Subject: Robot arm for steelworks laboratories

Hello,

Steel samples reach our customers' laboratories by pneumatic post, and people still carry them from the post station to the analysers, day and night. We want to offer a six-axis industrial robot arm on its own stand, with a gripper for the sample carriers. We expect to sell 1,500 robots a year, with a stand and a tool for each cell. It is a middle-priced machine.

The arm must carry 12 kg, tool included, and reach 1.65 m from its upright axis to the centre of the wrist. Stations stand all round it. The three large axes should turn at 150°/s or more, and the wrist's axes at 300°/s, all at once if need be. We want a repeatability of 0.05 mm at the tool flange, which must follow ISO 9409-1-40-4-M6. The carriers are 54 mm across and have a 48 mm cap that stands 22 mm high. Full, they weigh up to 0.5 kg.

These rooms are dusty, so we ask for IP54. Our fitters' hoist lifts 300 kg, which the robot without stand and tool must not exceed. The stand may cover 850 by 800 mm of floor. Our control cabinet stands nearby and supplies 400 V drives and 24 V. Air comes at 6 bar.

After a power cut the robot must still know where it is. If it jams, someone must be able to free one axis at a time. If the control fails, the three large axes must be stopped mechanically. The arm must also notice when its tool hits something.

We are robot builders with a foundry and a machine shop. This volume doesn't pay for hardened casting dies, and assembly is done by fitters with hoists and hand tools.

Regards,
Product management

# The design

**What 12 kg at full stretch asks**

The shoulder sets the scale. I estimate 54 kg for the lower arm, 33 for the elbow with its motors, 8 for the forearm, 11 for the wrist and 3 for a valve box. Held out level, they and a payload right at the flange ask (54×0.35 + 33×0.70 + 8×1.0 + 11×1.45 + 12×1.59 + 3×0.90) × 9.81 ≈ 860 N m of axis 2. The elbow sees (8×0.3 + 11×0.75 + 12×0.88) × 9.81 ≈ 210 N m.

For the reach, axis 2 stands 150 mm ahead of axis 1, the lower arm is 700 mm long, and the forearm runs 795 mm forward at 115 mm above the elbow: 150 + 700 + √(795² + 115²) = 1,653 mm. The forearm sits above the elbow because the harness comes through the elbow along its axis. If the two axes met, the forearm's 78 mm tube would lie across the cable's way.

**Three large axes, three cycloidal reducers**

Axis 2 has a 2.5 kW motor on its own line and a 145:1 reducer. The motor gives 8 × 145 = 1,160 N m before losses. I rate the axis at 900 N m, and its reducer is good for 1,200. The peak is 1,700 N m. With an estimated inertia of 90 kg m², the 840 N m above the load reach 150°/s in about 0.3 s, the rotor's own inertia aside.

Axes 1 and 3 must let cables through, so a motor on the axis is ruled out. Each motor stands beside its axis and drives the centre gear of a hollow reducer: 122.5:1 on axis 1 and 124:1 on axis 3. The 1 kW elbow motor gives 3.2 × 124 = 397 N m before losses, and the reducer limits the axis to 265. The reducers' own main bearings carry the links, so these joints need no others.

**Wrist motors behind the elbow**

Two 400 W motors in the wrist would save the long shafts. But moving 3.4 kg forward by 0.9 m adds 30 N m at the shoulder, where a load held ahead of the flange leaves as little as 10, and their wires would have to cross the roll axis. So all three wrist motors sit behind the elbow.

Axis 4 turns the forearm through two spur pairs, 8 × 7 = 56:1. Axes 5 and 6 are driven by 2:1 toothed belts, two coaxial shafts and hypoid gears, with a bevel pair on to the flange: 60:1 and 43.3:1. Their motors give 73, 78 and 56 N m before losses, against ratings of 50, 40 and 15. The 40 N m hold 12 kg at 40/118 = 0.34 m from the bend axis, less the wrist's own weight.

The inner shaft is 10 mm thick and 795 mm long between its needle bearings. Left free, it would whirl near 1,900 rpm, below the 2,500 that its motor can give it, so a plain bush steadies it at mid-span.

**Iron below, aluminium above**

Without hardened dies, the large pieces are sand castings, with cores for the hollows and machining stock on the joint faces. The base is cast iron; shoulder housing and lower arm are ductile iron. In aluminium the lower arm would bend about 2.4 times as much for the same section. From the elbow on, every kilogram can hang 0.7 m or more from the shoulder, so the housing, forearm and fork are A356. The forearm can bear it: behind the nose bearing, where it is 78 mm outside and about 61 inside, the elbow's peak of 660 N m makes 660,000/29,300 = 23 MPa. Even doubled by the notch, that is under the 60 or so that A356-T6 bears for life.

Seats that set gear centres are cut in few set-ups. Gears are hobbed from 16MnCr5 and case-hardened. The bevel teeth are milled. Brackets, guards and motor plates are laser-cut. Motors, reducers, hypoid sets, bearings and seals are bought.

**Cables that turn with the arm**

In the base, two bundles lie in loose spirals of 1,160 and 1,000 mm between clamps, and wind and unwind with axis 1. They rise through a tube with a 58 mm bore. The main one loops out to a channel in the lower arm, then passes through the elbow. No wire enters the wrist. The tool's hoses cross the elbow in loops of about 600 mm and go on as coils.

A board in the base reads a resolver on each motor, and a lithium battery keeps the turn counts.

**Jams, crashes and runaway**

Six sunk buttons on the base release the brakes singly. The shoulder's brake holds 18 × 145 = 2,610 N m, nearly three times its greatest static load.

Axis 1 must pass half a turn each way, which a fixed stop would prevent. A hanging pin therefore swings aside on a rubber-covered lug and stops the arm just beyond 180°. A crash at speed bends the pin, which is cheap and comes out once its pivot is drawn. Axes 2 and 3 end on rubber buffers. At the shoulder's top speed of 175°/s they must take ½ × (90 + 25) × 3.05² ≈ 535 J, the geared rotor's 25 kg m² included.

**Stand and gripper**

The stand is a box of welded plate, 235 mm high, faced and bored after welding. Its anchors are 684 by 640 mm apart. With the arm over a corner, the shoulder's peak torque alone pulls one of them with at most 1,700/0.94 = 1.8 kN. Two guide sleeves, one in a hole and one in a slot, put a replacement robot back in its place.

The gripper's 25 mm cylinder gives 295 N at 6 bar, and I count on 240. If the pads share that, friction of 0.1 holds 24 N, five times the weight of a full carrier. The pads have hollows of the cap's diameter. A bought collision sensor sits between flange and gripper.

**Building and opening it**

Upper arm and wrist are built aside, with shims for their preloads and meshes. Shoulder, base and lower arm go together on an open stand, so that the harness can be led in from below; the bottom plate goes on last. Each oil room can be filled and drained. The connection box unplugs from the arm harness, which gives access to the battery.

**Check against the brief**

- Payload: not yet shown, and to be tested, even if a 12 kg load keeps its centre within about 330 mm of the wrist's centre and 120 mm of the flange's axis. At that limit and full stretch, the shoulder needs 890 of 900 N m and the elbow 240 of 265. The shoulder's margin is thin, since the weights are estimates and leave out the harness: 1.5 kg of it at the elbow uses that up. Exact weights must settle how far the lower arm has to be lightened.
- Reach: met, 1,653 mm. All-round work: met, ±180°.
- Speed: met, at 175°/s for the large axes (motor 2 at 4,230 of 4,500 rpm) and 360, 360 and 500°/s for the wrist. With all wrist axes at 300°/s, motor 6 turns at about 3,800 of its 5,000 rpm. With axes 5 and 6 both at their own top speeds it could need 5,400, so the controller must limit that.
- Repeatability: missed as it stands. The roll gears have 4.1 arcmin of play. With the wrist bent square, that is 0.1 mm at the flange, twice the target, and 0.5 mm at a carrier held 423 mm off the roll axis. It stays hidden only while the load leans one way. Two cheap gear pairs don't justify that: before the robot is sold, a bought hollow strain wave gear, no heavier than the pairs, must take their place in a gear room redrawn for it. Its usual lost motion of about 1 arcmin moves the flange by 0.1 × 1/4.1 ≈ 0.024 mm, which leaves just over half the target to the other axes. Axis 1 alone uses more: at full reach its spur pair's play makes 0.06/90/36.75 × 1,738 ≈ 0.03 mm, its reducer's aside. That pair needs a sprung, split gear; the result has to be tested.
- Tool flange: met, with four M6 on 40 mm, 50 h8 outside and 25 H7 inside. Carrier: held by calculation, to be tested. The jaws open by only 6 mm each, so the pads must go over the cap along the carrier's axis.
- IP54: to be tested.
- Hoist: 272 of 300 kg by the model; a robot with oil and harness must be weighed. Floor: met, 740 by 720 mm.
- Supply: met, 400 V, 24 V and 6 bar.
- Position after a power cut: provided for while the battery lasts, to be tested. Freeing an axis: met, given 24 V and something to hold the arm up. Without a support the arm would drop and could crush someone, so before the robot is sold, the cabinet must be made to short the motors' windings while the drives are off, to let it sink instead; how fast it sinks has to be tested. The model still lacks this circuit.
- Mechanical stops: fitted on all three large axes, to be tested in a crash. The shoulder's forward lug covers only three quarters of its buffer. Whether rubber and lugs bear the 535 J must first be worked out.
- Collision sensing: provided for by the sensor. Its air pressure has to be set for the load, and the trip tested.
- Assembly: besides hoists and hand tools it takes a press and an oven; whether you have them is still to be asked.
- Cost: not costed; prices must be obtained. The gear cover, rear cover and elbow cap still need milling fixtures for series work.

Two more weak spots are mine. At the shoulder's +155° end the conduit bends to about 74 mm, where 108 is advised for long life; its 595 mm run needs a wider loop. And the tool's coiled hoses keep axes 4 and 6 to half a turn each way, which the controller must enforce.

design.py (build123d, millimetres) builds the pieces and their assembly, and ends with product, the parts list, where each made piece names the folder of its shop programs. Its other words: bodies: what moves as one, the first standing still; joins: how the copies of a body hold; joints: a tree, each at 0 in the pose drawn; stops: copies that meet at the end of a range; couples: gears, screws, belts and cables; cables: drawn only; order: each copy with the way it comes from, and how far; show: about six seconds of the product at work; stands: false if it is held, hung or bolted down; mounted: what a wall, door or bench holds; yearly: how many are made in a year; spec: the ratings, loads, sizes and flows of such a product; drives: what moves each axis; tools: tool points with their payload; harnesses: wires and cables with their ends, holds and runs, cut to length; tolerances: datums, sizes and fits that matter, by piece. Part 1 of 6:

FILE: design.py
"""Six-axis industrial arm, 12 kg at 1.65 m, on its pedestal, with a gripper for sample carriers.

Each link has its own frame: x forward, y to the robot's left, z up, with the lower arm upright and the forearm level.
"""
import math
from collections import namedtuple
from functools import cache

from build123d import *


def circle(pcd, count, first=0.0, about=(0, 0)):
    """Places evenly spaced on a pitch circle."""
    turns = [math.radians(first + 360 * k / count) for k in range(count)]
    return [(about[0] + pcd / 2 * math.cos(t), about[1] + pcd / 2 * math.sin(t)) for t in turns]


def polar(radius, angle, about=(0, 0)):
    return circle(2 * radius, 1, angle, about)[0]


def grid(us, vs, about=(0, 0)):
    return [(about[0] + u, about[1] + v) for u in us for v in vs]


def mirrored(half):
    """A whole outline from its right half."""
    return [*half, *((-u, v) for u, v in reversed(half))]


# A machined feature: the side that the tool comes from, its size, where it starts and ends on that axis, and its places on the other two axes.
# face: all beyond "end"; rim: the same, round an island; bore; seat: a close bore with a lead-in; groove: for a circlip; pocket: (width, height, corner radius);
# drill; relief: blind, with a twist drill's point; ream; pin: reamed right to the drill's point; tap: a metric thread. A slanted hole is given in a frame of its own.
CENTRE = [(0, 0)]
Cut = namedtuple("Cut", "kind side size start end places frame", defaults=[CENTRE, Location()])
# A turned piece: (diameter, z at which it ends) from z = 0, outside and inside.
Round = namedtuple("Round", "outside inside", defaults=[()])
# Each tooth is thinned by this much: in the fast stages, in the last stage of axis 4, in the pairs that cross the wrist's joint face, and in the shimmed last stage of axis 6.
# The centres of the first three may close by 0.08, 0.1 and 0.16. It leaves 4.1 arcmin of play in axis 4, and 3.5 in axis 6.
BACKLASH, ROLL_BACKLASH, WRIST_BACKLASH, OUTPUT_BACKLASH = 0.03, 0.035, 0.06, 0.01
Teeth = namedtuple("Teeth", "module count start end thinned", defaults=[BACKLASH])
PITCH = {3: 0.5, 4: 0.7, 5: 0.8, 6: 1.0, 8: 1.25, 10: 1.5, 12: 1.75, 16: 2.0, 20: 1.5}
LEAD_IN = 0.5
PRESS = 0.02  # interference of a press fit, on the diameter
GRIP = 0.03  # the same between ground faces that carry torque
TIGHT = 0.04  # the same for thin tubes, and for bearings whose aluminium seats grow when warm
SNUG = 0.02  # play of a keyed hub, and of a spigot that centres gears
SLIP = 0.04  # play of other spigots, on the diameter
DOWEL_HOLE = 6.02  # of a pair of dowels, one slips into a hole and one into a slot; beside a spigot there is only the slot
DOWEL_SLOT, UPRIGHT_SLOT = (8, DOWEL_HOLE, 3), (DOWEL_HOLE, 8, 3)
SHIM = 0.5  # nominal; each is chosen on assembly, to set a preload or a mesh
STOCK = 3  # left on a casting's face for machining
GASKET_T, GASKET_SET = 1, 0.8  # as cut, and as squeezed
DRILL_POINT, DOT_POINT = 140, 118
MARK_DEPTH, MARK_DOT = 2, 2.5  # each axis has a pair of zero marks, on which its turn counter is set: grooves in castings, dots in turned faces


def centres(a, b):
    return a.module * (a.count + b.count) / 2


def tip(teeth):
    return teeth.module * (teeth.count + 2)


# ---------------------------------------------------------------- Skeleton
SHOULDER = (150, 445)  # axis 2, ahead of axis 1 and above the foot
LOWER_ARM, ELBOW_RISE, FOREARM, WRIST = 700, 115, 795, 85
POSE = (-94, 20, 0, 0, -20, 0)
RANGES = ((-180, 180), (-95, 155), (-180, 75), (-400, 400), (-120, 120), (-400, 400))
SPEEDS = (175, 175, 175, 360, 360, 500)
OVERRUN = 2  # degrees from the end of a range to its buffer

# ---------------------------------------------------------------- Pedestal
PEDESTAL_L, PEDESTAL_W, PEDESTAL_H, PEDESTAL_X = 700, 530, 235, -70
TOP_T, WALL_T, FLOOR_T = 24, 10, 20
TOP_STOCK, TOP_LAND = 1, (212, 212, 46)  # the top is faced once the pedestal is welded, but for a land round the window, where it is clamped
WALL_H = PEDESTAL_H - TOP_T - FLOOR_T
FLOOR_L, FLOOR_W = 740, 720
FLOOR_WINDOW = (600, 430, 40)
TOP_WINDOW = (200, 200, 40)
ANCHORS, ANCHOR_HOLE = grid((-342, 342), (-320, 320)), 22
FOOT_R, FOOT_ANGLES, FOOT_T = 250, (0, 120, 240), 34
FEET = [polar(FOOT_R, a) for a in FOOT_ANGLES]
GUIDE_SLEEVE = Round([(25 - SLIP, 18)], [(18, 18)])
TOP_PLATE_CUTS = [Cut("rim", "+Z", TOP_LAND, TOP_STOCK, 0), Cut("seat", "+Z", 25, 0, -9, FEET[1:]), Cut("tap", "+Z", 16, 0, -TOP_T - 4, FEET)]

# ---------------------------------------------------------------- Bought drives
# The motors have standard flanges; the reducers' maker builds them to this robot's drawing
Motor = namedtuple("Motor", "square length flange pilot pcd screw shaft reach rotor")
LARGE = Motor(120, 270, 14, 110, 145, 8, 24, 50, 66)
MEDIUM = Motor(100, 205, 12, 95, 115, 8, 19, 40, 52)
SMALL = Motor(60, 135, 8, 50, 70, 5, 11, 30, 30)
KEYS = {LARGE: (8, 7, 36), MEDIUM: (6, 6, 25)}  # DIN 6885: width, height, length
# z runs from the output face into the housing; flange and case are spans of z; ring and output are (circle, count, thread).
Reducer = namedtuple("Reducer", "hub pilot rim flange case length ring output inside ratio")
REDUCER_1 = Reducer(170, 210, 250, (32, 52), (8, 68), 70, (231, 14, 10), (135, 12, 12), ((72, 44.8), (80.1, 55), (100, 70)), 36.75)
REDUCER_2 = Reducer(150, 186, 226, (25, 43), (10, 73), 76, (206, 16, 10), (120, 12, 12), ((0, 30), (26, 62), (46, 76)), 145)
REDUCER_3 = Reducer(110, 134, 160, (20, 35), (7, 56), 58, (147, 16, 6), (88, 12, 8), ((43, 39.8), (50.1, 47), (65, 58)), 36.57)
OUTPUT_1, OUTPUT_2, OUTPUT_3 = 120, -118, -105  # the output faces, on their axes
CASE_1, CASE_2, CASE_3 = OUTPUT_1 + REDUCER_1.flange[1], OUTPUT_2 + REDUCER_2.flange[1], OUTPUT_3 + REDUCER_3.flange[1]


def ring_of(pattern, about=(0, 0)):
    return circle(pattern[0], pattern[1], 180 / pattern[1], about)


def corners_of(motor, about=(0, 0)):
    return circle(motor.pcd, 4, 45, about)


# ---------------------------------------------------------------- Gears and shafts
CENTRE_1_TEETH, PINION_1_TEETH = Teeth(2, 90, 38, 54), Teeth(2, 27, 0, 18)
CENTRE_3_TEETH, PINION_3_TEETH = Teeth(1.25, 95, 21, 33), Teeth(1.25, 28, 0, 14)
ROLL_TEETH, LAYSHAFT_TEETH = Teeth(1, 136, 0, 14, ROLL_BACKLASH), Teeth(1, 17, 29, 47, ROLL_BACKLASH)
LAY_WHEEL_TEETH, PINION_4_TEETH = Teeth(0.8, 119, 0, 10), Teeth(0.8, 17, 32, 46)
WRIST_TEETH = Teeth(1.25, 34, 0, 11, WRIST_BACKLASH)
CENTRE_1 = Round([(80, 10.2), (86, 12), (98, 25), (86, 38), (tip(CENTRE_1_TEETH), 54), (86, 58), (80, 68)], [(68, 68)])
CENTRE_3 = Round([(50, 7.2), (54, 9), (63, 18), (54, 21), (tip(CENTRE_3_TEETH), 33), (54, 36), (50, 43)], [(42, 43)])
INPUT_2 = Round([(24, 34), (40, 88)], [(0, 46), (LARGE.shaft + SNUG, 88)])
PINION_1 = Round([(tip(PINION_1_TEETH), 18), (40, 90)], [(LARGE.shaft + SNUG, 90)])
PINION_3 = Round([(tip(PINION_3_TEETH), 14), (31, 44)], [(MEDIUM.shaft + SNUG, 44)])
PINION_4 = Round([(20, 19), (17, 21), (11, 32), (tip(PINION_4_TEETH), 46)], [(SMALL.shaft - PRESS, 18), (0, 46)])
ROLL_WHEEL = Round([(tip(ROLL_TEETH), 14), (80, 17 - SHIM)], [(29, 6.9), (44, 15), (71, 17 - SHIM)])  # its lip keeps the rear shaft bearing in
LAYSHAFT = Round([(10 + PRESS / 2, 8), (12 + GRIP, 29), (tip(LAYSHAFT_TEETH), 47), (13, 48.5), (10, 62)])
LAY_WHEEL = Round([(tip(LAY_WHEEL_TEETH), 10), (24, 16)], [(12, 16)])
END_FLOAT = 0.1  # of the layshaft and the inner shaft, each set by a shim
LAY_X = -133  # the layshaft's rear end; its bearing there slides in the gear cover
THRUST_WASHER = (10, 18, 1)
# Its front journal runs straight in a needle bearing, so that it slides home past the roll wheel without a press; a thrust washer lies in a recess before that bearing.
LAY_FLOORS, LAY_END = (LAY_X - END_FLOAT - SHIM, LAY_X + LAYSHAFT.outside[3][1] + THRUST_WASHER[2]), LAY_X + LAYSHAFT.outside[-1][1]
# The wrist's drive shafts: where each begins, and its steps as (diameter, x at which it ends). Every hub and bearing is pressed to a shoulder.
OUTER_X, OUTER_END, INNER_X, INNER_END = -154, 653, -170, 668
OUTER_SHAFT = [(18 + GRIP, -141), (19.9, -95), (20 + PRESS / 2, -88), (22, 630), (20 + PRESS / 2, OUTER_END)]
INNER_SHAFT = [(8 + PRESS, OUTER_X - 1 - END_FLOAT - SHIM), (10, OUTER_END + 1 + END_FLOAT), (8 + PRESS, INNER_END)]
SHAFT_GROOVE, SHAFT_EDGE = (19, -96.3, -95), 0.2  # DIN 471, behind the rear bearing, which locates the shafts; the front one floats
NEEDLE_D, NEEDLE_L, TUBE_BORE = 14, 12, 13.2  # the hubs close the needle bearings' seats to their press fit
# A close, self-lubricating bush at mid-span lifts the inner shaft's whirling speed to twice the 2500 rpm that its motor can give it. A mandrel centres the bush while it is bonded in.
STEADY_BUSH, STEADY_X = Round([(13, 16)], [(INNER_SHAFT[1][0] + SLIP, 16)]), 242
BEND_GEAR = Round([(tip(WRIST_TEETH), 11), (25, 14)], [(20 - PRESS, 14)])
TURN_GEAR = Round([(tip(WRIST_TEETH), 11), (18, 13.9)], [(8, 13.9)])
SIDE_GEAR = Round([(tip(WRIST_TEETH), 11), (21, 21)], [(15 - PRESS, 21)])
GEAR_SPACER = Round([(21, 15)], [(15.1, 15)])
# A cable tube: collar, press seat, and a smaller track for the seal, which passes the seat untouched and ends in a taper (less across, length).
TUBE_1 = Round([(78, 4), (66 + TIGHT, 32), (65, 162)], [(58, 162)])
TUBE_3 = Round([(50, 4), (41 + TIGHT, 24), (40, 131)], [(35, 131)])
SEAL_TAPER = (2.4, 3.5)
SEAL_SLEEVE, TAIL_SLEEVE = Round([(100, 16)], [(90, 16)]), Round([(75, 14)], [(70 - PRESS, 14)])  # the hardened tracks of the nose seal and the tail seal
ROLL_SCREWS, ROLL_DOWEL = circle(57, 8, 22.5), circle(57, 1)
ROLL_WHEEL_CUTS = [Cut("drill", "+Z", 6.6, 15, -1, ROLL_SCREWS), Cut("drill", "+Z", 20, 14, -1, circle(104, 6, 30)), Cut("pocket", "+Z", DOWEL_SLOT, 15, 7, ROLL_DOWEL)]
BEVEL_MODULE, BEVEL_PINION_TEETH, BEVEL_WHEEL_TEETH, BEVEL_FACE = 2, 18, 26, 9  # the flanks bear 900 MPa at the rated torque of axis 6, and 1370 at its peak
BEVEL_SHANK, BEVEL_BORE = 12, 15
BEVEL_GRIP = 0.04  # interference of the wheel's seat, which carries the torque of axis 6 and the thrust of the teeth
BEVEL_PINION_BACK, BEVEL_WHEEL_BACK, BEVEL_HUB = -27.5, -22, (-29.5, -14.5)  # from the cones' apex
BELT_PITCH, BELT_W, MOTOR_GROOVES, SHAFT_GROOVES, BELT_CENTRES = 5, 9, 14, 28, 61.5  # HTD 230-5M
GROOVE_D, GROOVE_DEPTH, BELT_LINE = 3.2, 2.1, 0.57


def pulley_d(grooves):
    return round(grooves * BELT_PITCH / math.pi - 2 * BELT_LINE, 2)


MOTOR_PULLEY = Round([(26, 10), (pulley_d(MOTOR_GROOVES), 22)], [(SMALL.shaft - PRESS, 22)])
BEND_PULLEY = Round([(48, 2), (pulley_d(SHAFT_GROOVES), 13)], [(18, 13)])
TURN_PULLEY = Round([(18, 1.4), (48, 3.4), (pulley_d(SHAFT_GROOVES), 14.4)], [(8, 14.4)])
PULLER_HOLES = circle(29, 2)  # M4, to draw a shaft's pulley off
# The set screw of each motor's hub: beside the key on axes 1 to 3. The hubs of axes 4 to 6 are shrunk on, and their screws, on the shaft's flat, are a second lock.
SHAFT_FLAT = SMALL.shaft / 2 - 0.5
HUB_TAPS = {1: Cut("tap", "+Y", 6, 20, 8, [(0, 72)]), 2: Cut("tap", "+Y", 6, 20, 8, [(0, 70)]), 3: Cut("tap", "+Y", 5, 15.5, 6, [(0, 30)]),
            4: Cut("tap", "+X", 4, 10, 3, [(0, 9)]), **dict.fromkeys((5, 6), Cut("tap", "+X", 4, 13, 3, [(0, 5)]))}

# ---------------------------------------------------------------- Harness clamps: length, width, height, distance of the screws
CLAMP = (20, 54, 36, 40)  # foot, cap and rubber insert are drawn as one piece
CLAMP_BORES = {"Base clamp": 26, "Shoulder clamp": 30, "Motor cable clamp": 15, "Lower clamp": 30, "Upper clamp": 30, "Elbow clamp": 19, "Hose clamp": 13}
CLAMP_SCREWS = (-CLAMP[3] / 2, CLAMP[3] / 2)
# A bulkhead shuts the electrics off from the hollow of axis 1, which is open and drained; the base clamp seals the harness into it
ENTRY_X, ENTRY_Z, ENTRY_SIZE, ENTRY_SPAN = -134, 43, (72, 48, 4), (-27, 27)
ENTRY_WALL, ENTRY_HOLE, ENTRY_FLOOR = 14, 38, (9, 17)
ENTRY_SCREWS = grid(ENTRY_SPAN, (ENTRY_Z,))
SHOULDER_CLAMPS, SHOULDER_PAD = [(22, -100), (26, 112)], 270
ARM_CLAMPS, ARM_PAD = [(0, 255), (0, 375)], -187
ELBOW_CLAMP, ELBOW_PAD = (-76, 55), -90
HOSE_CLAMP, HOSE_PAD = (262, 0), -92
STAY_Z, STAY_PAD, STAY_W, STAY_T = 528, -208, 20, 6  # a bent strip that the harness is tied to, under the elbow; z of its bend
STAY_FOOT, STAY_REACH, STAY_ANGLE = 48, 90, 40
STAY_HOLES, STAY_HOLE_D = grid((-39, -24), (0,)), 6.6
STAY_SCREWS = [(0, STAY_Z + x) for x, _ in STAY_HOLES]

# ---------------------------------------------------------------- Base
BASE_SKIN = [(0, -STOCK), (444, -STOCK), (440, 96), (434, 104), (420, 108), (380, 113), (290, 116), (266, 126), (0, 126)]
BASE_ROOM = [(0, -9), (388, -9), (388, 22), (414, 34), (412, 86), (396, 95), (196, 100), (184, 89), (0, 89)]
NECK_X, NECK_W, NECK_H, NECK_WALL = -272, 312, 178, 12
FOOT_PLAN = [(195, -62), (280, -33), (280, 33), (195, 62)]
PLATE_D, PLATE_T, PLATE_Z = 422, 3, 7
PLATE_SCREWS = circle(404, 12, 15)
BOX_SCREWS = grid((-143, 143), (15, 165))
CARRIER_X, CARRIER_T, CARRIER_SIZE, CARRIER_Z = -256, 4, (276, 76), 118
CARRIER_SCREWS = grid((-131, 131), (CARRIER_Z,))
EARTH_AT = (-131, 58)
BOARD_SIZE, BOARD_T, BOARD_AT, STANDOFF_H = (150, 70), 1.6, (-40, CARRIER_Z), 8
BOARD_HOLES = grid((-70, 70), (-30, 30))
RESOLVER_HEADERS, RESOLVER_SOCKETS = ("J1", "J2", "J6"), grid((-59, -23, 13), (26,))  # pin 1 of each
PEG_HOLES = [p for at in RESOLVER_SOCKETS for p in grid((2.2, 21.9), (4.3,), at)]  # of a Micro-Fit header
BATTERY_AT, BATTERY_SCREWS = (82, CARRIER_Z), grid((0,), (-27, 27))
RELEASE_AT, RELEASE_SIZE, RELEASE_SCREWS = (-238, 112), (60, 42, 10), grid((-23, 23), (0,))
RELEASE_BUTTONS = grid((-11, 0, 11), (-7, 7))  # one for each axis, sunk in a well
# The lug that the stop pin meets: half its width at foot and top, and their heights. Its flanks lie along the swung pin, under a rubber saddle
STOP_R, STOP_LUG, SADDLE_SIDE, SADDLE_TOP, SADDLE_W = 186, (28, 8, 129, 158), 14, 7, 32
RIB_ANGLES = (-90, -70, -50, -30, 30, 50, 70, 90, 125, 145)
MARK_1_ANGLE = 135
# The oil of axis 1 drains down through the reducer's output and out along a gallery in the base's roof, to a plug in its far side
DRAIN_D, DRAIN_R, DRAIN_Z, DRAIN_STEP, DRAIN_FACE = 10, 48, 101, 125, 221
BASE_CUTS = [
    Cut("face", "-Z", 0, -STOCK, 0),
    Cut("bore", "-Z", PLATE_D + 2, 0, PLATE_Z),
    Cut("bore", "-Z", 170, 89, 92),
    Cut("seat", "-Z", 25, 0, 10, FEET[1:2]),
    Cut("pocket", "-Z", (25.02, 28, 12.5), 0, 10, FEET[2:]),  # the second guide sleeve has a slot
    Cut("drill", "-Z", 18.5, 0, FOOT_T + 4, FEET),
    Cut("tap", "-Z", 5, PLATE_Z, PLATE_Z + 10, PLATE_SCREWS),
    Cut("bore", "+Z", 200, 126, 123),
    Cut("seat", "+Z", REDUCER_1.hub, 123, OUTPUT_1),
    Cut("seat", "+Z", 66, OUTPUT_1, 88),
    Cut("drill", "+Z", 13.5, OUTPUT_1, 88, ring_of(REDUCER_1.output)),
    Cut("bore", "+Z", 36, FOOT_T + 2, FOOT_T, FEET),
    Cut("drill", "+Z", DRAIN_D, OUTPUT_1, DRAIN_Z - 3, [(0, DRAIN_R)]),
    Cut("pocket", "+Z", (66, 48, 12), NECK_H + 3, NECK_H + 1, [RELEASE_AT]),
    Cut("drill", "+Z", 24, NECK_H + 1, NECK_H - NECK_WALL - 1, [RELEASE_AT]),
    Cut("tap", "+Z", 4, NECK_H + 1, NECK_H - 7, grid((-23, 23), (0,), RELEASE_AT)),
    Cut("face", "-X", 0, NECK_X - STOCK, NECK_X),
    Cut("bore", "-X", 24, CARRIER_X - 2, CARRIER_X, [*CARRIER_SCREWS, EARTH_AT]),
    Cut("tap", "-X", 6, NECK_X, NECK_X + 14, BOX_SCREWS),
    Cut("tap", "-X", 5, CARRIER_X, CARRIER_X + 11, [*CARRIER_SCREWS, EARTH_AT]),
    Cut("bore", "+Y", 20, DRAIN_FACE + 2, DRAIN_FACE, [(0, DRAIN_Z)]),
]
RATING_PAD, RATING_PAD_ANGLE, PRY_NOTCH_ANGLE = (84, 60, 5), 77, 26
BASE_HOLES = [
    Cut("tap", "-X", 5, ENTRY_X, ENTRY_X + 16, ENTRY_SCREWS),
    Cut("tap", "+Z", 6, STOP_LUG[3], STOP_LUG[3] - 15, [(-STOP_R, 0)]),
    Cut("tap", "+Z", 6, 125, 113, [polar(STOP_R, a) for a in RIB_ANGLES]),
    Cut("tap", "+Z", 4, NECK_H, NECK_H - 6, [(-262, -130)]),
    Cut("tap", "+Y", 12, DRAIN_FACE, DRAIN_FACE - 14, [(0, DRAIN_Z)]),
    Cut("drill", "+Y", DRAIN_D, DRAIN_FACE, DRAIN_STEP, [(0, DRAIN_Z)]),
    Cut("drill", "+Y", DRAIN_D - 1, DRAIN_STEP, DRAIN_R, [(0, DRAIN_Z)]),
]
BOX_FACE, BOX_BACK, BOX_BROW, BOX_WALL = NECK_X - GASKET_SET, -368, -389, 5
POWER_SOCKET, POWER_SIZE = (-48, 78), (93.5, 43)  # heavy-duty connector, size 16B
POWER_HOLES = (-51.5, 51.5), (-16, 16)
POWER_SCREWS = grid(*POWER_HOLES)
ROUND_SOCKETS = [(-122, 82), (52, 104), (104, 104)]  # user lines and resolver data (M23), and air
BOX_EARTH_X, BOX_EARTH_AT = BOX_BACK + 17, (62, 40)
BOX_EARTH = Cut("tap", "+X", 5, BOX_EARTH_X, BOX_EARTH_X - 11, [BOX_EARTH_AT])
BOX_CUTS = [
    Cut("face", "+X", 0, BOX_FACE + STOCK, BOX_FACE),
    Cut("drill", "+X", 6.6, NECK_X, NECK_X - 9, BOX_SCREWS),
    Cut("pocket", "-X", (284, 84, 12), BOX_BACK - 4, BOX_BACK - 1, [(0, 86)]),
    Cut("pocket", "-X", (82, 35, 6), BOX_BACK - 1, BOX_BACK + 9, [POWER_SOCKET]),
    Cut("tap", "-X", 4, BOX_BACK - 1, BOX_BACK + 10, grid(*POWER_HOLES, POWER_SOCKET)),
    Cut("tap", "-X", 20, BOX_BACK - 1, BOX_BACK + 11, ROUND_SOCKETS),
]

# ---------------------------------------------------------------- Shoulder
DOME = [(0, CASE_1 - STOCK), (256, CASE_1 - STOCK), (268, 186), (270, 215), (258, 238), (226, 256), (170, 265), (104, 267), (84, 260), (72, 248), (0, 248)]
DRUM_D, MOTOR_1_Z, MOTOR_2_Y = 276, 300, 10
MOTOR_1_AT = (-centres(CENTRE_1_TEETH, PINION_1_TEETH), 0)
# Rows of a flowing body: its place on the axis, the section's two spans, and the corner radius.
SHOULDER_NECK = [(180, 58, 124, -46, 46, 30), (226, 58, 170, -70, 66, 40), (270, 56, 196, -71, 48, 36), (320, 54, 232, -72, 18, 24), (375, 44, 268, -72, 6, 16), (430, 34, 284, -72, 4, 14)]
DRUM = [(0, CASE_2 - STOCK), (DRUM_D - 14, CASE_2 - STOCK), (DRUM_D, -70), (DRUM_D, -6), (DRUM_D - 26, 8), (0, 8)]
MOTOR_1_BOSS = [(z, MOTOR_1_AT[0] - half, MOTOR_1_AT[0] + half, -half, half, r) for z, half, r in ((184, 44, 38), (235, 48, 34), (275, 62, 12), (MOTOR_1_Z + STOCK, 63, 10))]
POST = [(186, 8, 44, 99, 123, 8), (240, 2, 50, 99, 126, 8), (SHOULDER_PAD, -3, 55, 99, 125, 8)]  # under the motor cable clamp
STOP_NOSE = [(0, 214), (83, 214), (83, 221), (78, 224), (76, 232), (72, 282), (52, 300), (0, 302)]
SHOULDER_CORE = [(248, 70, 152, -42, 44, 26), (274, 70, 154, -44, 31, 22), (310, 68, 205, -45, 9, 14)]  # the wall under the reducer's ring is thick enough to feed it
DRUM_ROOM = [(0, CASE_2 - STOCK), (176, CASE_2 - STOCK), (176, -42), (230, -42), (244, -35), (244, -15), (230, -8), (196, -8), (180, -16), (0, -16)]
# The stop pin swings 35 degrees, until it bears on both ends of its pocket. A crash at speed bends it, at half of what lug and nose bear, and it is then replaced.
STOP_PIVOT, STOP_POCKET = 226, (33, 53, 16)
STOP_PIN = Round([(30, 104), (22, 124)])
STOP_PIN_Z = 132
PULL_DOWEL = Round([(12 + PRESS, 60)], [(0, 48), (6, 60)])  # its pivot, with an M6 thread in the outer end to draw it by
STOP_PIN_CUTS = [Cut("drill", "+X", 12.5, 15, -16, [(0, STOP_PIVOT - STOP_PIN_Z)])]
OIL_PLUG_1, OIL_PLUG_Z = (-34, 80), 268  # the filler of axis 1
OIL_PLUGS_2, OIL_PLUG_Y = grid((0,), (-108, 108), SHOULDER), 6  # drain and filler
SHOULDER_CUTS = [
    Cut("face", "-Z", 0, CASE_1 - STOCK, CASE_1),
    Cut("seat", "-Z", REDUCER_1.pilot, CASE_1, 190),
    Cut("bore", "-Z", 124, 220, 223),
    Cut("seat", "-Z", 100 - PRESS / 2, 223, 233),
    Cut("seat", "-Z", 90, 233, 243),
    Cut("bore", "-Z", 70, 243, 250),
    Cut("tap", "-Z", 10, CASE_1, CASE_1 + 18, ring_of(REDUCER_1.ring)),
    Cut("pocket", "+Z", (132, 132, 12), MOTOR_1_Z + STOCK, MOTOR_1_Z, [MOTOR_1_AT]),
    Cut("seat", "+Z", LARGE.pilot, MOTOR_1_Z, MOTOR_1_Z - 5, [MOTOR_1_AT]),
    Cut("tap", "+Z", 8, MOTOR_1_Z, MOTOR_1_Z - 18, corners_of(LARGE, MOTOR_1_AT)),
    Cut("tap", "+Z", 5, SHOULDER_PAD, SHOULDER_PAD - 12, [p for at in SHOULDER_CLAMPS for p in grid(CLAMP_SCREWS, (0,), at)]),
    Cut("tap", "+Z", 12, OIL_PLUG_Z, OIL_PLUG_Z - 13, [OIL_PLUG_1]),
    Cut("drill", "+Z", 10, OIL_PLUG_Z, 226, [OIL_PLUG_1]),
    Cut("bore", "-Y", 244, CASE_2 - STOCK, CASE_2, [SHOULDER]),
    Cut("seat", "-Y", REDUCER_2.pilot, CASE_2, -44, [SHOULDER]),
    Cut("tap", "-Y", 10, CASE_2, CASE_2 + 20, ring_of(REDUCER_2.ring, SHOULDER)),
    Cut("pocket", "+Y", (136, 136, 12), MOTOR_2_Y + STOCK, MOTOR_2_Y, [SHOULDER]),
    Cut("seat", "+Y", LARGE.pilot, MOTOR_2_Y, -17, [SHOULDER]),
    Cut("tap", "+Y", 8, MOTOR_2_Y, MOTOR_2_Y - 18, corners_of(LARGE, SHOULDER)),
    Cut("bore", "+Y", 20, 18, OIL_PLUG_Y, OIL_PLUGS_2),
    Cut("tap", "+Y", 12, OIL_PLUG_Y, -13, OIL_PLUGS_2),
]
ARM_LUG_Z = (194, 247)  # foot and top of the forward stop of axis 2
SHOULDER_HOLES = [Cut("pin", "+X", 12, STOP_R + 42, STOP_R - 30, [(0, STOP_PIVOT)]), Cut("tap", "+Z", 16, ARM_LUG_Z[1] + 1, ARM_LUG_Z[1] - 20, [(96, -122)])]  # the stop pin's pivot, and a lifting eye

# ---------------------------------------------------------------- Lower arm
ELBOW = (0, LOWER_ARM)
# The last number of a row is the bevel of the two outer edges.
ARM_ROWS = [(10, -106, 106, -203, -119, 9, 20), (110, -94, 94, -205, -118, 9, 21), (220, -74, 74, -206, -116, 9, 25), (360, -62, 62, -206, -114, 9, 33),
            (510, -60, 60, -207, -113, 9, 40), (610, -70, 70, -206, -112, 9, 40), (690, -84, 84, -197, -112, 9, 30)]
ARM_WALL = 9
ARM_CHANNEL = [(z, -32, 32, -250, floor, 5) for z, floor in ((118, -210), (210, -188), (240, -184), (390, -184), (430, -190), (500, -211))]  # the harness lies in it
LOWER_HUB = [(0, -112), (206, -112), (220, -119), (220, -182), (208, -194), (180, -208), (0, -208)]
UPPER_HUB = [(0, -88), (176, -88), (178, -150), (178, -168), (170, -186), (164, -203), (0, -203)]
HUB_PAD = (184, -104, -130, 28, 72)  # raised on the upper hub: diameter, span, and the angles of its ends
WELL_2, WELL_3, CAP_Y = -140, -125, -200  # the faces under the reducers' screws, and under the elbow cap
# Past each end of axis 2, a lug of the shoulder lands squarely on a buffer: the forward one on three quarters of it, the backward one on all of it.
BUFFER, BUFFER_Z, BUFFER_X, BUFFER_Y = (60, 64, 27), 200, 84, -148
ARM_LUG_ENDS, ARM_LUG_L = (-168, -182), 60
BUFFER_BUSH = Round([(8.8, 6.5), (15, 8)], [(6.4, 8)])  # the screw clamps this, and not the rubber
# Past each end of axis 3, a lug of the elbow housing (radii, half its angle) lands squarely on a buffer in the arm's flank. All buffers are of 90 Shore A.
ELBOW_LUG, ELBOW_LUG_ANGLE, ELBOW_LUG_Y = (95, 126, 9.5), 90 + sum(RANGES[2]) / 2, -129
ELBOW_BUFFER, ELBOW_BUFFER_R, ELBOW_BUFFER_Y = (34, 30, 24), 110, -115
ELBOW_BUFFER_DIP = RANGES[2][1] + OVERRUN + ELBOW_LUG[2] - ELBOW_LUG_ANGLE
ELBOW_BUFFER_SEATS = [Pos(0, 0, LOWER_ARM) * Rot(0, s * ELBOW_BUFFER_DIP, 0) * Pos(s * ELBOW_BUFFER_R, ELBOW_BUFFER_Y, -ELBOW_BUFFER[2]) for s in (1, -1)]
CAP_SCREWS, CAP_BOSSES = circle(140, 6, 0), circle(126, 6)
BRACKET_X, BRACKET_Y, BRACKET_W, BRACKET_T, BRACKET_FOOT = 90, -152, 40, 4, 722
BRACKET_SCREWS = grid((-10, 10), (0,), (BRACKET_Y, BRACKET_FOOT + 12))
ARM_CUTS = [
    Cut("bore", "+Y", 214, -112, -115),
    Cut("seat", "+Y", REDUCER_2.hub, -115, OUTPUT_2),
    Cut("drill", "+Y", 13.5, OUTPUT_2, WELL_2 - 4, ring_of(REDUCER_2.output)),
    Cut("bore", "+Y", REDUCER_3.rim + 4, -88, -102, [ELBOW]),
    Cut("seat", "+Y", REDUCER_3.hub, -102, OUTPUT_3, [ELBOW]),
    Cut("seat", "+Y", 41, OUTPUT_3, WELL_3 - 4, [ELBOW]),
    Cut("drill", "+Y", 9, OUTPUT_3, WELL_3 - 4, ring_of(REDUCER_3.output, ELBOW)),
    Cut("seat", "-Y", 160, -208, -196),
    Cut("bore", "-Y", 144, WELL_2 - STOCK, WELL_2),
    Cut("bore", "-Y", 172, -208, CAP_Y, [ELBOW]),
    Cut("bore", "-Y", 108, WELL_3 - STOCK, WELL_3, [ELBOW]),
    Cut("tap", "-Y", 5, CAP_Y, CAP_Y + 11, circle(140, 6, 0, ELBOW)),
    Cut("pocket", "-Y", (60, 32, 7), ARM_PAD - STOCK, ARM_PAD, ARM_CLAMPS),
    Cut("tap", "-Y", 5, ARM_PAD, ARM_PAD + 14, [p for at in ARM_CLAMPS for p in grid(CLAMP_SCREWS, (0,), at)]),
    Cut("tap", "-Y", 6, STAY_PAD, STAY_PAD + 16, STAY_SCREWS),
    Cut("tap", "+X", 6, BUFFER_X, BUFFER_X - 15, [(BUFFER_Y, BUFFER_Z)]),
    Cut("tap", "-X", 6, -BUFFER_X, 15 - BUFFER_X, [(BUFFER_Y, BUFFER_Z)]),
    Cut("tap", "+X", 6, BRACKET_X, BRACKET_X - 14, BRACKET_SCREWS),
    Cut("tap", "-X", 6, -BRACKET_X, 14 - BRACKET_X, BRACKET_SCREWS),
    *(Cut("tap", "+Z", 6, 0, -14, frame=place) for place in ELBOW_BUFFER_SEATS),
    Cut("drill", "-Z", 6, -110, -72, [(0, -170)]),  # it drains the arm
]
ELBOW_CAP = [(122, -2), (162, -2), (160, 6), (132, 19), (84, 32), (58, 33), (48, 29), (48, 24), (80, 26), (116, 16)]
CAP_WELL = (16, 9)  # cast round each screw: diameter and floor
CAP_SCOOP, CAP_SCOOP_DEPTH = [(12, 41), (25, 69)], 2.5  # a hollow between each two screws
ELBOW_CAP_CUTS = [Cut("face", "-Z", 0, -2, 0), Cut("bore", "+Z", 11, CAP_WELL[1], 7, CAP_SCREWS), Cut("drill", "+Z", 5.5, 7, -1, CAP_SCREWS)]
GUARD_L, GUARD_W, GUARD_LIP, GUARD_T = 160, 66, 16, 2
GUARD_Z = (ARM_CLAMPS[0][1] + ARM_CLAMPS[1][1]) / 2
GUARD_HOLES = grid(CLAMP_SCREWS, [z - GUARD_Z for _, z in ARM_CLAMPS])
VALVE_BOX, VALVE_BOX_AT, VALVE_WALL = (220, 118, 138), (10, -161, 828), 2
VALVE_BOX_SCREWS = grid((-70, -40, 40, 70), (BRACKET_Y,))
GLANDS_16, GLANDS_12 = [(-147, 858), (-146, 901)], [(-149, 944), (-130, 927)]
VALVE_SEAM, LABEL_HOLDER = -12, (29, 90)  # the seam between box and lid, from the box's middle
VALVE_AT, REGULATOR_AT, VALVE_SCREWS, SILENCER_AT = (-25, 934), (-25, 868), grid((-20, 20), (0,)), (-14, -160)
VALVE_THREADS = [p for x, z in (VALVE_AT, REGULATOR_AT) for p in grid((-20, 20), (0,), (x - VALVE_BOX_AT[0], z - VALVE_BOX_AT[2]))]

# ---------------------------------------------------------------- Elbow housing, about the forearm's axis
AXIS_3 = (0, -ELBOW_RISE)
MOTOR_3_AT, MOTOR_3_Y = (centres(CENTRE_3_TEETH, PINION_3_TEETH), -ELBOW_RISE), 5
HOUSING_BACK, NOSE_X, HOUSING_WALL = -125, 300, 8
HOUSING_ROWS = [(HOUSING_BACK - STOCK, -96, 96, -80, 122, 25), (-70, -96, 96, -80, 122, 28), (40, -92, 92, -80, 121, 42), (120, -94, 94, -80, 121, 42), (172, -93, 93, -78, 120, 40)]
NOSE = [(0, 150), (178, 150), (174, 186), (160, 215), (150, 255), (144, NOSE_X + STOCK), (0, NOSE_X + STOCK)]
LAYSHAFT_AT = polar(centres(ROLL_TEETH, LAYSHAFT_TEETH), 120)
MOTOR_4_AT = polar(centres(LAY_WHEEL_TEETH, PINION_4_TEETH), 0, LAYSHAFT_AT)
BELT_ANGLES = (-18.5, 198.5)
MOTOR_5_AT, MOTOR_6_AT = (polar(BELT_CENTRES, a) for a in BELT_ANGLES)
COVER_BACK, MOTOR_4_X, MOTOR_5_X, MOTOR_6_X, MOTOR_PLATE_T = -139, -166, -172, -188, 6
POST_SPAN = (-42, 42)
POSTS_5, POSTS_6 = grid((0,), POST_SPAN, MOTOR_5_AT), grid((0,), POST_SPAN, MOTOR_6_AT)
GEAR_COVER_SCREWS = [(-82, 107), (82, 107), (-86, 5), (86, 5), (-80, -65), (80, -65)]
GEAR_COVER_DOWELS = [(-86, -14), (86, 24)]
REAR_COVER_SCREWS = grid((-85, 85), (70, -112))
REAR_FACE, REAR_FOOT = COVER_BACK - GASKET_SET, COVER_BACK - 8
COVER_FIELD, COVER_FIELD_AT, RIM_STOCK = (144, 226, 12), [(0, -6)], 2  # round it the gear cover is faced for the gasket
REAR_ROWS = [(-348, -91, 91, -113, 100, 34), (-320, -96, 96, -122, 105, 28), (-220, -96, 96, -132, 115, 25), (COVER_BACK + STOCK, -96, 96, -135, 122, 25)]
HARNESS_HOLE, GROMMET = (ELBOW_CLAMP[1], ELBOW_PAD - CLAMP[2] / 2), (34, 17)
HEAD_PLUG, HEAD_BOSSES, HEAD_X = (12, 104), [(-66, 96), (66, 96)], 178
HEAD_FACE, HEAD_HOLES = HOUSING_ROWS[-1][0], grid((-26, 26), (-4,), HEAD_PLUG) + grid((-76, 76), (68,))
OIL_PLUG_3 = polar(50, 225, AXIS_3)  # the axis turns it up for filling and down for draining
LOAD_HOLES = grid((-40, 110), (-40, 40))  # for equipment on the upper arm
# Lip seals round the forearm's tail and inside it keep the 0.7 litres of oil of axis 4 in its gear room; housing and forearm are dry ahead of them.
# With the forearm level, it is filled up to the plug in its far side, at the layshaft's height, and drained by the plug under it
TAIL_SEAL, TAIL_SEAL_X, TAIL_BOSS = (TAIL_SLEEVE.outside[0][0], 90, 8), -56, (108, -52)
OIL_PLUGS_4 = [("+Y", 94, (-103, 72)), ("-Z", -84, (-103, 0))]
HOUSING_CUTS = [
    Cut("face", "-X", 0, HOUSING_BACK - STOCK, HOUSING_BACK),
    Cut("seat", "-X", 100 - TIGHT, -85, -69),
    Cut("seat", "-X", TAIL_SEAL[1], -69, TAIL_SEAL_X),
    Cut("bore", "-X", 82, TAIL_SEAL_X, TAIL_BOSS[1] + 1),
    Cut("bore", "-X", THRUST_WASHER[1] + 0.5, -85, LAY_FLOORS[1], [LAYSHAFT_AT]),
    Cut("bore", "-X", 11, LAY_FLOORS[1], LAY_END + 2, [LAYSHAFT_AT]),
    Cut("seat", "-X", NEEDLE_D - 1.5 * PRESS, LAY_FLOORS[1], LAY_END, [LAYSHAFT_AT]),  # R6, for a drawn cup in light metal
    Cut("bore", "-X", 101, HOUSING_BACK, -107, [LAYSHAFT_AT]),  # room for the lay wheel, wherever the core lay
    Cut("tap", "-X", 6, HOUSING_BACK, HOUSING_BACK + 15, GEAR_COVER_SCREWS),
    Cut("ream", "-X", 6, HOUSING_BACK, HOUSING_BACK + 9, GEAR_COVER_DOWELS),
    Cut("face", "+X", 0, NOSE_X + STOCK, NOSE_X),
    Cut("seat", "+X", 125 - TIGHT, NOSE_X, 268),
    Cut("tap", "+X", 12, HEAD_X, HEAD_X - 24, [HEAD_PLUG]),
    Cut("tap", "+X", 8, HEAD_X, HEAD_X - 10, HEAD_BOSSES),
    Cut("tap", "+X", 4, HEAD_FACE, HEAD_FACE - 6, HEAD_HOLES),
    Cut("bore", "-Y", 180, CASE_3 - STOCK, CASE_3, [AXIS_3]),
    Cut("seat", "-Y", REDUCER_3.pilot, CASE_3, -48, [AXIS_3]),
    Cut("bore", "-Y", 126, -48, -29, [AXIS_3]),
    Cut("seat", "-Y", 65 - PRESS, -29, -22, [AXIS_3]),
    Cut("seat", "-Y", 58, -22, -14, [AXIS_3]),
    Cut("tap", "-Y", 6, CASE_3, CASE_3 + 12, ring_of(REDUCER_3.ring, AXIS_3)),
    Cut("pocket", "+Y", (104, 104, 10), MOTOR_3_Y + STOCK, MOTOR_3_Y, [MOTOR_3_AT]),
    Cut("seat", "+Y", MEDIUM.pilot, MOTOR_3_Y, MOTOR_3_Y - 5, [MOTOR_3_AT]),
    Cut("tap", "+Y", 8, MOTOR_3_Y, MOTOR_3_Y - 15, corners_of(MEDIUM, MOTOR_3_AT)),
    Cut("tap", "+Y", 12, 0, -34, [OIL_PLUG_3]),
    Cut("tap", "-Z", 5, ELBOW_PAD, ELBOW_PAD + 11, grid((0,), CLAMP_SCREWS, ELBOW_CLAMP)),
    Cut("tap", "-Z", 5, HOSE_PAD, HOSE_PAD + 11, grid((0,), CLAMP_SCREWS, HOSE_CLAMP)),
    Cut("tap", "+Z", 8, 124, 114, LOAD_HOLES),
]
OIL_PORTS_4 = [cut for side, level, at in OIL_PLUGS_4 for cut in (Cut("bore", side, 20, level + math.copysign(2, level), level, [at]), Cut("tap", side, 12, level, level - math.copysign(16, level), [at]))]
GEAR_COVER_CUTS = [
    Cut("face", "+X", 0, HOUSING_BACK + STOCK, HOUSING_BACK),
    Cut("seat", "+X", 26, HOUSING_BACK, LAY_FLOORS[0], [LAYSHAFT_AT]),
    Cut("bore", "+X", 20, LAY_FLOORS[0], LAY_FLOORS[0] - 0.5, [LAYSHAFT_AT]),
    Cut("seat", "+X", 32, HOUSING_BACK, -132),
    Cut("drill", "+X", 23, -132, COVER_BACK - 4),
    Cut("seat", "+X", SMALL.pilot, HOUSING_BACK, MOTOR_4_X - STOCK, [MOTOR_4_AT]),
    Cut("ream", "+X", DOWEL_HOLE, HOUSING_BACK, HOUSING_BACK - 8, GEAR_COVER_DOWELS[:1]),
    Cut("pocket", "+X", DOWEL_SLOT, HOUSING_BACK, HOUSING_BACK - 8, GEAR_COVER_DOWELS[1:]),
    Cut("drill", "+X", 6.6, HOUSING_BACK, COVER_BACK - 1, GEAR_COVER_SCREWS),
    Cut("rim", "-X", COVER_FIELD, COVER_BACK - RIM_STOCK, COVER_BACK, COVER_FIELD_AT),
    Cut("pocket", "-X", (72, 72, 11), MOTOR_4_X - STOCK, MOTOR_4_X, [MOTOR_4_AT]),
    Cut("bore", "-X", 24, MOTOR_5_X + 3, MOTOR_5_X + MOTOR_PLATE_T, POSTS_5),
    Cut("bore", "-X", 24, MOTOR_6_X + 3, MOTOR_6_X + MOTOR_PLATE_T, POSTS_6),
    Cut("bore", "-X", 11, COVER_BACK, COVER_BACK + 7, GEAR_COVER_SCREWS),
    Cut("tap", "-X", 5, MOTOR_4_X, MOTOR_4_X + 10, corners_of(SMALL, MOTOR_4_AT)),
    Cut("tap", "-X", 6, MOTOR_5_X + MOTOR_PLATE_T, MOTOR_5_X + 22, POSTS_5),
    Cut("tap", "-X", 6, MOTOR_6_X + MOTOR_PLATE_T, MOTOR_6_X + 22, POSTS_6),
    Cut("tap", "-X", 5, COVER_BACK, COVER_BACK + 9.5, REAR_COVER_SCREWS),
]
REAR_COVER_CUTS = [Cut("face", "+X", 0, REAR_FACE + STOCK, REAR_FACE), Cut("drill", "+X", 5.5, COVER_BACK, COVER_BACK - 10, REAR_COVER_SCREWS)]
# The screws' seats lie deep in the flutes, and are milled from the open side.
REAR_COVER_SEATS = [Cut("pocket", side, (8, 15, 3), s * 97, s * 80, [(REAR_FOOT - 4, z) for y, z in REAR_COVER_SCREWS if s * y > 0]) for side, s in (("+Y", 1), ("-Y", -1))]
MOTOR_PLATE_CUTS = [Cut("tap", "+Z", 5, MOTOR_PLATE_T, -2, corners_of(SMALL))]

# ---------------------------------------------------------------- Forearm
WRIST_FACE = -156  # from the wrist's centre
FOREARM_END = FOREARM + WRIST_FACE
FOREARM_TAIL, ROLL_FACE = -95, -87
FOREARM_JOURNALS = [(44 - SNUG, ROLL_FACE), (70 + PRESS, TAIL_SEAL_X + 2), (78, 262), (90 + PRESS, NOSE_X + 2)]
FOREARM_SKIN = [(140, NOSE_X + 2), (140, 326), (134, 338), (123, 352), (117, 372), (103, 604), (0, 604)]
FOREARM_ROOM = [(0, -110), (26, -110), (26, -60), (60, -38), (60, 256), (68, 310), (106, 344), (102, 372), (88, 586), (60, 604), (28, 608), (28, 650), (0, 650)]
FOREARM_FLARE = [(570, -49, 49, -49, 49, 47), (596, -54, 54, -52, 52, 42), (622, -68, 68, -57, 57, 24), (FOREARM_END + STOCK, -69, 69, -57, 57, 22)]
WRIST_SCREWS, WRIST_SCREW_X = grid((-54, 54), (-46, 46)), FOREARM_END - 14
WRIST_DOWELS = [(-58, 20), (58, 20)]
PINION_DROP = 20  # the offset of the wrist's hypoid pinions
PINION_ANGLE = math.degrees(math.asin(PINION_DROP / centres(WRIST_TEETH, WRIST_TEETH)))
PINION_5_AT, PINION_6_AT = PINIONS = [polar(centres(WRIST_TEETH, WRIST_TEETH), a) for a in (-PINION_ANGLE, 180 + PINION_ANGLE)]

FOREARM_CUTS = [
    Cut("face", "+X", 0, FOREARM_END + STOCK, FOREARM_END),
    Cut("seat", "+X", 37, FOREARM_END, FOREARM_END - 10),
    Cut("seat", "+X", 32, FOREARM_END - 10, FOREARM_END - 18),
    Cut("drill", "+X", 9, FOREARM_END, WRIST_SCREW_X - 1, WRIST_SCREWS),
    Cut("relief", "+X", 24, FOREARM_END, FOREARM_END - 8, [PINION_5_AT]),  # room for the end screw of pinion 5
    Cut("pin", "+X", 6, FOREARM_END, FOREARM_END - 9, WRIST_DOWELS),
    Cut("seat", "-X", 32 - PRESS, FOREARM_TAIL, FOREARM_TAIL + 7),
    Cut("seat", "-X", 30, FOREARM_TAIL + 7, FOREARM_TAIL + 14),
    Cut("tap", "-X", 6, ROLL_FACE, ROLL_FACE + 17, ROLL_SCREWS),
    Cut("pin", "-X", 6, ROLL_FACE, ROLL_FACE + 9, ROLL_DOWEL),
]

# ---------------------------------------------------------------- Wrist, about its centre
FORK_ROWS = [(WRIST_FACE - STOCK, -69, 69, -57, 57, 22), (-135, -69, 68, -57, 57, 21), (-95, -68, 60, -55, 55, 16), (-55, -66, 55, -53, 53, 14), (-5, -60, 54, -56, 56, 14)]
FORK_GAP, FORK_FACE, NEAR_BORE, FORK_BORE, COVER_D, EAR_D = 20, 56, 112, 118, 134, 15
NEAR_CHEEK = [(0, -FORK_GAP), (122, -FORK_GAP), (121, -48), (119, -57), (110, -64), (82, -70), (74, -77), (69, -79), (0, -79)]
FAR_CHEEK = [(0, FORK_GAP), (128, FORK_GAP), (COVER_D - 1, 34), (COVER_D, FORK_FACE + STOCK), (0, FORK_FACE + STOCK)]
FORK_HOLLOW = [(-142, 59), (-125, 51), (-75, 44), (-2, 35)]  # it lets the flange swing back
# Facing the ring's teeth, with the pinion at the right, pinion 5 lies above centre and is right-hand; pinion 6 lies below and is left-hand.
HYPOID_TEETH = {5: (2, 60, "right"), 6: (4, 60, "left")}  # pinion, ring, and the pinion's hand
HYPOID_5, HYPOID_6 = (ring // pinion for pinion, ring, _ in HYPOID_TEETH.values())
# A gear maker cuts and laps the hypoid sets. The heads are drawn to the tips of their teeth, and the rings to the roots of theirs, which are 3.5 high
HYPOID_HEAD = 19
RING_ROOT = round(PINION_5_AT[0] + HYPOID_HEAD / 2 + 0.5, 1)  # to either side of the wrist's centre
# The M8 thread in each pinion's tail takes a bolt that draws its gear on, so that no force goes through the bearing.
# In pinion 5, an end screw and a thick washer then clamp gear, spacer and bearing to the shoulder, against the pull of the mesh; its tail ends short of the gear's face
SIDE_GEAR_X, TAIL_GAP, PINION_WASHER = (-153, -138), 1, (8.4, 21, 4)
PINION_THREADS = {5: (4, 18), 6: (0, 16)}  # from the tail; a counterbore gives the end screw length to stretch
HYPOID_PINION_5, HYPOID_PINION_6 = (Round([(15, tail + SHIM), (20, tail + 38), (HYPOID_HEAD, tail + 60)], [*([(8.5, start)] if start else []), (8, end), (0, tail + 60)])
                                    for tail, (start, end) in zip((52 - TAIL_GAP, 37), PINION_THREADS.values()))
TILT_BORE, RING_5_Y, RING_6_Y, FAR_BEARING_Y = 66, 39, -71.5, (42, 52)
RING_BOSS_Y = RING_6_Y + 16  # level with the bearing of ring 6; the shoulder under that bearing takes the thrust along axis 5
HYPOID_RING_5 = Round([(TILT_BORE - SNUG, RING_ROOT - RING_5_Y), (110, 15)], [(49, FAR_BEARING_Y[0] - RING_5_Y), (55 - PRESS / 2, 15)])  # its hub closes the tilt housing, and takes the far bearing
HYPOID_RING_6 = Round([(25, 16 + SHIM), (31, 17.5), (104, -RING_ROOT - RING_6_Y), (78, 27.5), (25, 30.5 - SHIM), (20, 39.5)], [(BEVEL_SHANK, 39.5)])
COVER_SCREWS, RING_SCREWS = circle(131, 6), circle(74, 12, 15)
GEAR_ROOM_X, PINION_CLIP_X = -123, -117 - SHIM
CIRCLIPS = {32: (33.7, 1.2, 2.4), 35: (37, 1.5, 3.4)}  # groove to DIN 472, thickness, width; the smaller is a spiral ring, as lugs would touch the flange
FORK_CUTS = [
    Cut("face", "-X", 0, WRIST_FACE - STOCK, WRIST_FACE),
    Cut("bore", "-X", tip(WRIST_TEETH) + 2, WRIST_FACE, GEAR_ROOM_X, PINIONS),
    Cut("seat", "-X", 35 - 1.5 * PRESS, GEAR_ROOM_X, -101, PINIONS),  # P6, which still holds the ring when the fork is warm
    Cut("groove", "-X", CIRCLIPS[35][0], PINION_CLIP_X - CIRCLIPS[35][1], PINION_CLIP_X + 0.1, PINIONS),
    Cut("seat", "-X", 26 - TIGHT, -101, -62, PINIONS),
    Cut("drill", "-X", 20.5, -62, -40, PINIONS),
    Cut("tap", "-X", 8, WRIST_FACE, WRIST_FACE + 18, WRIST_SCREWS),
    Cut("ream", "-X", DOWEL_HOLE, WRIST_FACE, WRIST_FACE + 8, WRIST_DOWELS[:1]),
    Cut("pocket", "-X", DOWEL_SLOT, WRIST_FACE, WRIST_FACE + 8, WRIST_DOWELS[1:]),
    Cut("bore", "+Y", 150, FORK_FACE + STOCK, FORK_FACE),
    Cut("seat", "+Y", FORK_BORE, FORK_FACE, FORK_GAP - 1),
    Cut("bore", "+Y", FORK_BORE - 0.4, FORK_GAP - 1, -FORK_GAP - 1),  # room for the tilt housing, wherever the core lay
    Cut("seat", "+Y", NEAR_BORE, -FORK_GAP - 1, -27),
    Cut("bore", "+Y", 60, -54, RING_BOSS_Y),
    Cut("seat", "+Y", 47 - PRESS, RING_BOSS_Y, RING_6_Y),
    Cut("tap", "+Y", 5, FORK_FACE, FORK_FACE - 11, COVER_SCREWS),
    Cut("bore", "-Y", 6, -79, -77, [polar(29, 235)]),  # to lever the cap out
    Cut("seat", "-Y", 56, -79, -74.5),
    Cut("bore", "-Y", 43, -74.5, RING_6_Y + 1),
]
COVER_SPIGOT = [(34, FAR_BEARING_Y[0]), (35 + PRESS / 2, FAR_BEARING_Y[0] + LEAD_IN), (35 + PRESS / 2, FAR_BEARING_Y[1] + SHIM), (42, FAR_BEARING_Y[1] + SHIM)]
PILOT_D = FORK_BORE - SNUG
COVER_PILOT = [(PILOT_D - 1, 53), (PILOT_D, 53.5), (PILOT_D, FORK_FACE), (COVER_D, FORK_FACE)]
COVER_CROWN = [(COVER_D - 2, 64), (122, 69), (96, 75), (0, 75)]
COVER_ROOM = 112, 60
SIDE_COVER_CUTS = [Cut("bore", "+Y", 16, 72, 63, COVER_SCREWS), Cut("drill", "+Y", 5.5, 63, 55, COVER_SCREWS)]
TILT_Y = -41  # where its near face lies
TILT_L = RING_ROOT - TILT_Y
TILT = Round([(52, 5), (78, 14), (100, 21.5), (116, 60.5), (100, 68), (82, TILT_L)], [(37 - PRESS, 9), (31, 12), (TILT_BORE, TILT_L)])
TILT_AXIS = [(0, -TILT_Y)]
FLANGE_TAIL, TILT_CAP_D = -42, 22
TILT_R, TILT_PLUG_ANGLE = TILT.outside[3][0] / 2, 50
TILT_CUTS = [
    Cut("tap", "+Z", 4, TILT_L, TILT_L - 10, RING_SCREWS),
    Cut("bore", "+X", 37, 58, 54, TILT_AXIS),
    Cut("seat", "+X", 32 - PRESS, 54, 38, TILT_AXIS),
    Cut("bore", "+X", 29, 38, 26, TILT_AXIS),
    Cut("bore", "+X", 29, -26, FLANGE_TAIL + 8.5, TILT_AXIS),
    Cut("seat", "+X", 28 - PRESS, FLANGE_TAIL + 8.5, FLANGE_TAIL, TILT_AXIS),
    Cut("seat", "-X", TILT_CAP_D, -TILT_R, FLANGE_TAIL + 1, TILT_AXIS),
    Cut("groove", "+X", CIRCLIPS[32][0], 48.1 + CIRCLIPS[32][1], 48, TILT_AXIS),
]
TILT_HOLES = [
    Cut("tap", "+X", 10, TILT_R, 28, TILT_AXIS, Rot(0, 0, -TILT_PLUG_ANGLE)),
    Cut("drill", "-Y", MARK_DOT, -TILT_R, 1 - TILT_R, [(0, 16 - TILT_Y)]),  # the zero marks of axes 5 and 6
    Cut("drill", "+X", MARK_DOT, TILT_R, TILT_R - 1, TILT_AXIS, Rot(0, 0, -33)),
]
FLANGE_L = WRIST - FLANGE_TAIL
# The tool face is ISO 9409-1-40-4-M6.
FLANGE_SHAFT = Round([(12 - SNUG, BEVEL_HUB[0] - 1 - FLANGE_TAIL), (BEVEL_BORE + BEVEL_GRIP, BEVEL_HUB[1] + SHIM - FLANGE_TAIL), (18.6, 55), (20, 80), (20 + PRESS / 2, 90),
                      (24, 102), (33, 115), (63, 121), (50, FLANGE_L)], [(0, FLANGE_L - 6), (25, FLANGE_L)])
# A nut and a spacer clamp the front bearing against the shaft's shoulder, and the nut's own set screw locks it. It clears the bevel pinion by 2 anywhere along the shaft
FLANGE_THREAD, FLANGE_NUT, FLANGE_NUT_X = (20, 1, 55, 69), Round([(32, 9)], [(20, 9)]), 15
FLANGE_SPACER = Round([(24, 14)], [(20.1, 14)])
FLANGE_MARK = Cut("drill", "+Y", MARK_DOT, 31.5, 30.5, [(0, FLANGE_L - 9)])
TOOL_SCREWS, TOOL_DOWEL = circle(40, 4, 45), [(0, 20)]
FLANGE_CUTS = [Cut("tap", "+Z", 6, FLANGE_L, FLANGE_L - 14, TOOL_SCREWS), Cut("ream", "+Z", 6, FLANGE_L, FLANGE_L - 13, TOOL_DOWEL)]

# ---------------------------------------------------------------- Tool, from the flange's face
ADAPTER = Round([(25 - SLIP, 4), (58, 13), (26, 102), (88, 112)])
SENSOR_X, SENSOR_HEAD_X, DISC_X, MOUNT_X = 108, 136, 160, 178
# Each joint of the tool is located by a spigot and a dowel, by two dowels or by two sleeves
SENSOR_SCREWS, SENSOR_SEAT, DISC_SCREWS, SENSOR_DOWEL = circle(72, 4, 45), 20, [polar(38, a) for a in (64, 116, 244, 296)], [(37, 0)]
SENSOR_SPIGOT, HEAD_SPIGOT, SPIGOT_L = 20, 58, 2.5
ADAPTER_CUTS = [
    Cut("drill", "+Z", 11, 112, 101, TOOL_SCREWS),  # the way for the screws and their key
    Cut("tap", "+Z", 6, 112, 100, SENSOR_SCREWS),
    Cut("seat", "+Z", SENSOR_SPIGOT, 112, 109),
    Cut("pocket", "+Z", DOWEL_SLOT, 112, 105, SENSOR_DOWEL),
    Cut("drill", "-Z", 6.6, 4, 14, TOOL_SCREWS),
    Cut("pocket", "-Z", UPRIGHT_SLOT, 4, 13.5, TOOL_DOWEL),  # the spigot centres it, and the dowel only clocks it
]
DISC = Round([(92, MOUNT_X - DISC_X)])
MOUNT_SCREWS, MOUNT_DOWELS = grid((-14, 14), (-2, 16)), grid((0,), (-2, 20))
DISC_CUTS = [
    Cut("bore", "+Z", 11, 18, 10, DISC_SCREWS),
    Cut("drill", "+Z", 6.6, 10, -1, DISC_SCREWS),
    Cut("ream", "+Z", DOWEL_HOLE, 18, 10, MOUNT_DOWELS[:1]),
    Cut("pocket", "+Z", UPRIGHT_SLOT, 18, 10, MOUNT_DOWELS[1:]),
    Cut("seat", "-Z", HEAD_SPIGOT, 0, 3),
    Cut("pocket", "-Z", DOWEL_SLOT, 0, 7, SENSOR_DOWEL),
    Cut("bore", "-Z", 11, 3, 10, MOUNT_SCREWS),
    Cut("drill", "-Z", 6.6, 10, 19, MOUNT_SCREWS),
]
MOUNT_END, MOUNT_W, MOUNT_Z = 279, 86, (-10, 28)
GRIPPER_X, GRIPPER_W, GRIPPER_Z, JAW_STROKE = (242, 272), 82, (-8, 19), 6
JAW_SPARE = 1.5  # stroke left when the pads meet the cap, so that the cap takes the force
GRIPPER_PORTS, FITTING_L = grid((-33,), (11.5, -0.5)), 17
GRIPPER_SCREWS, GRIPPER_DOWELS = grid((250,), (-30, 30)), grid((250,), (-17, 17))
HOSE_CLIP_AT, HOSE_CLIP_Y = (209, 5.5), (-21, -39)  # it takes the pull of the coil off the fittings
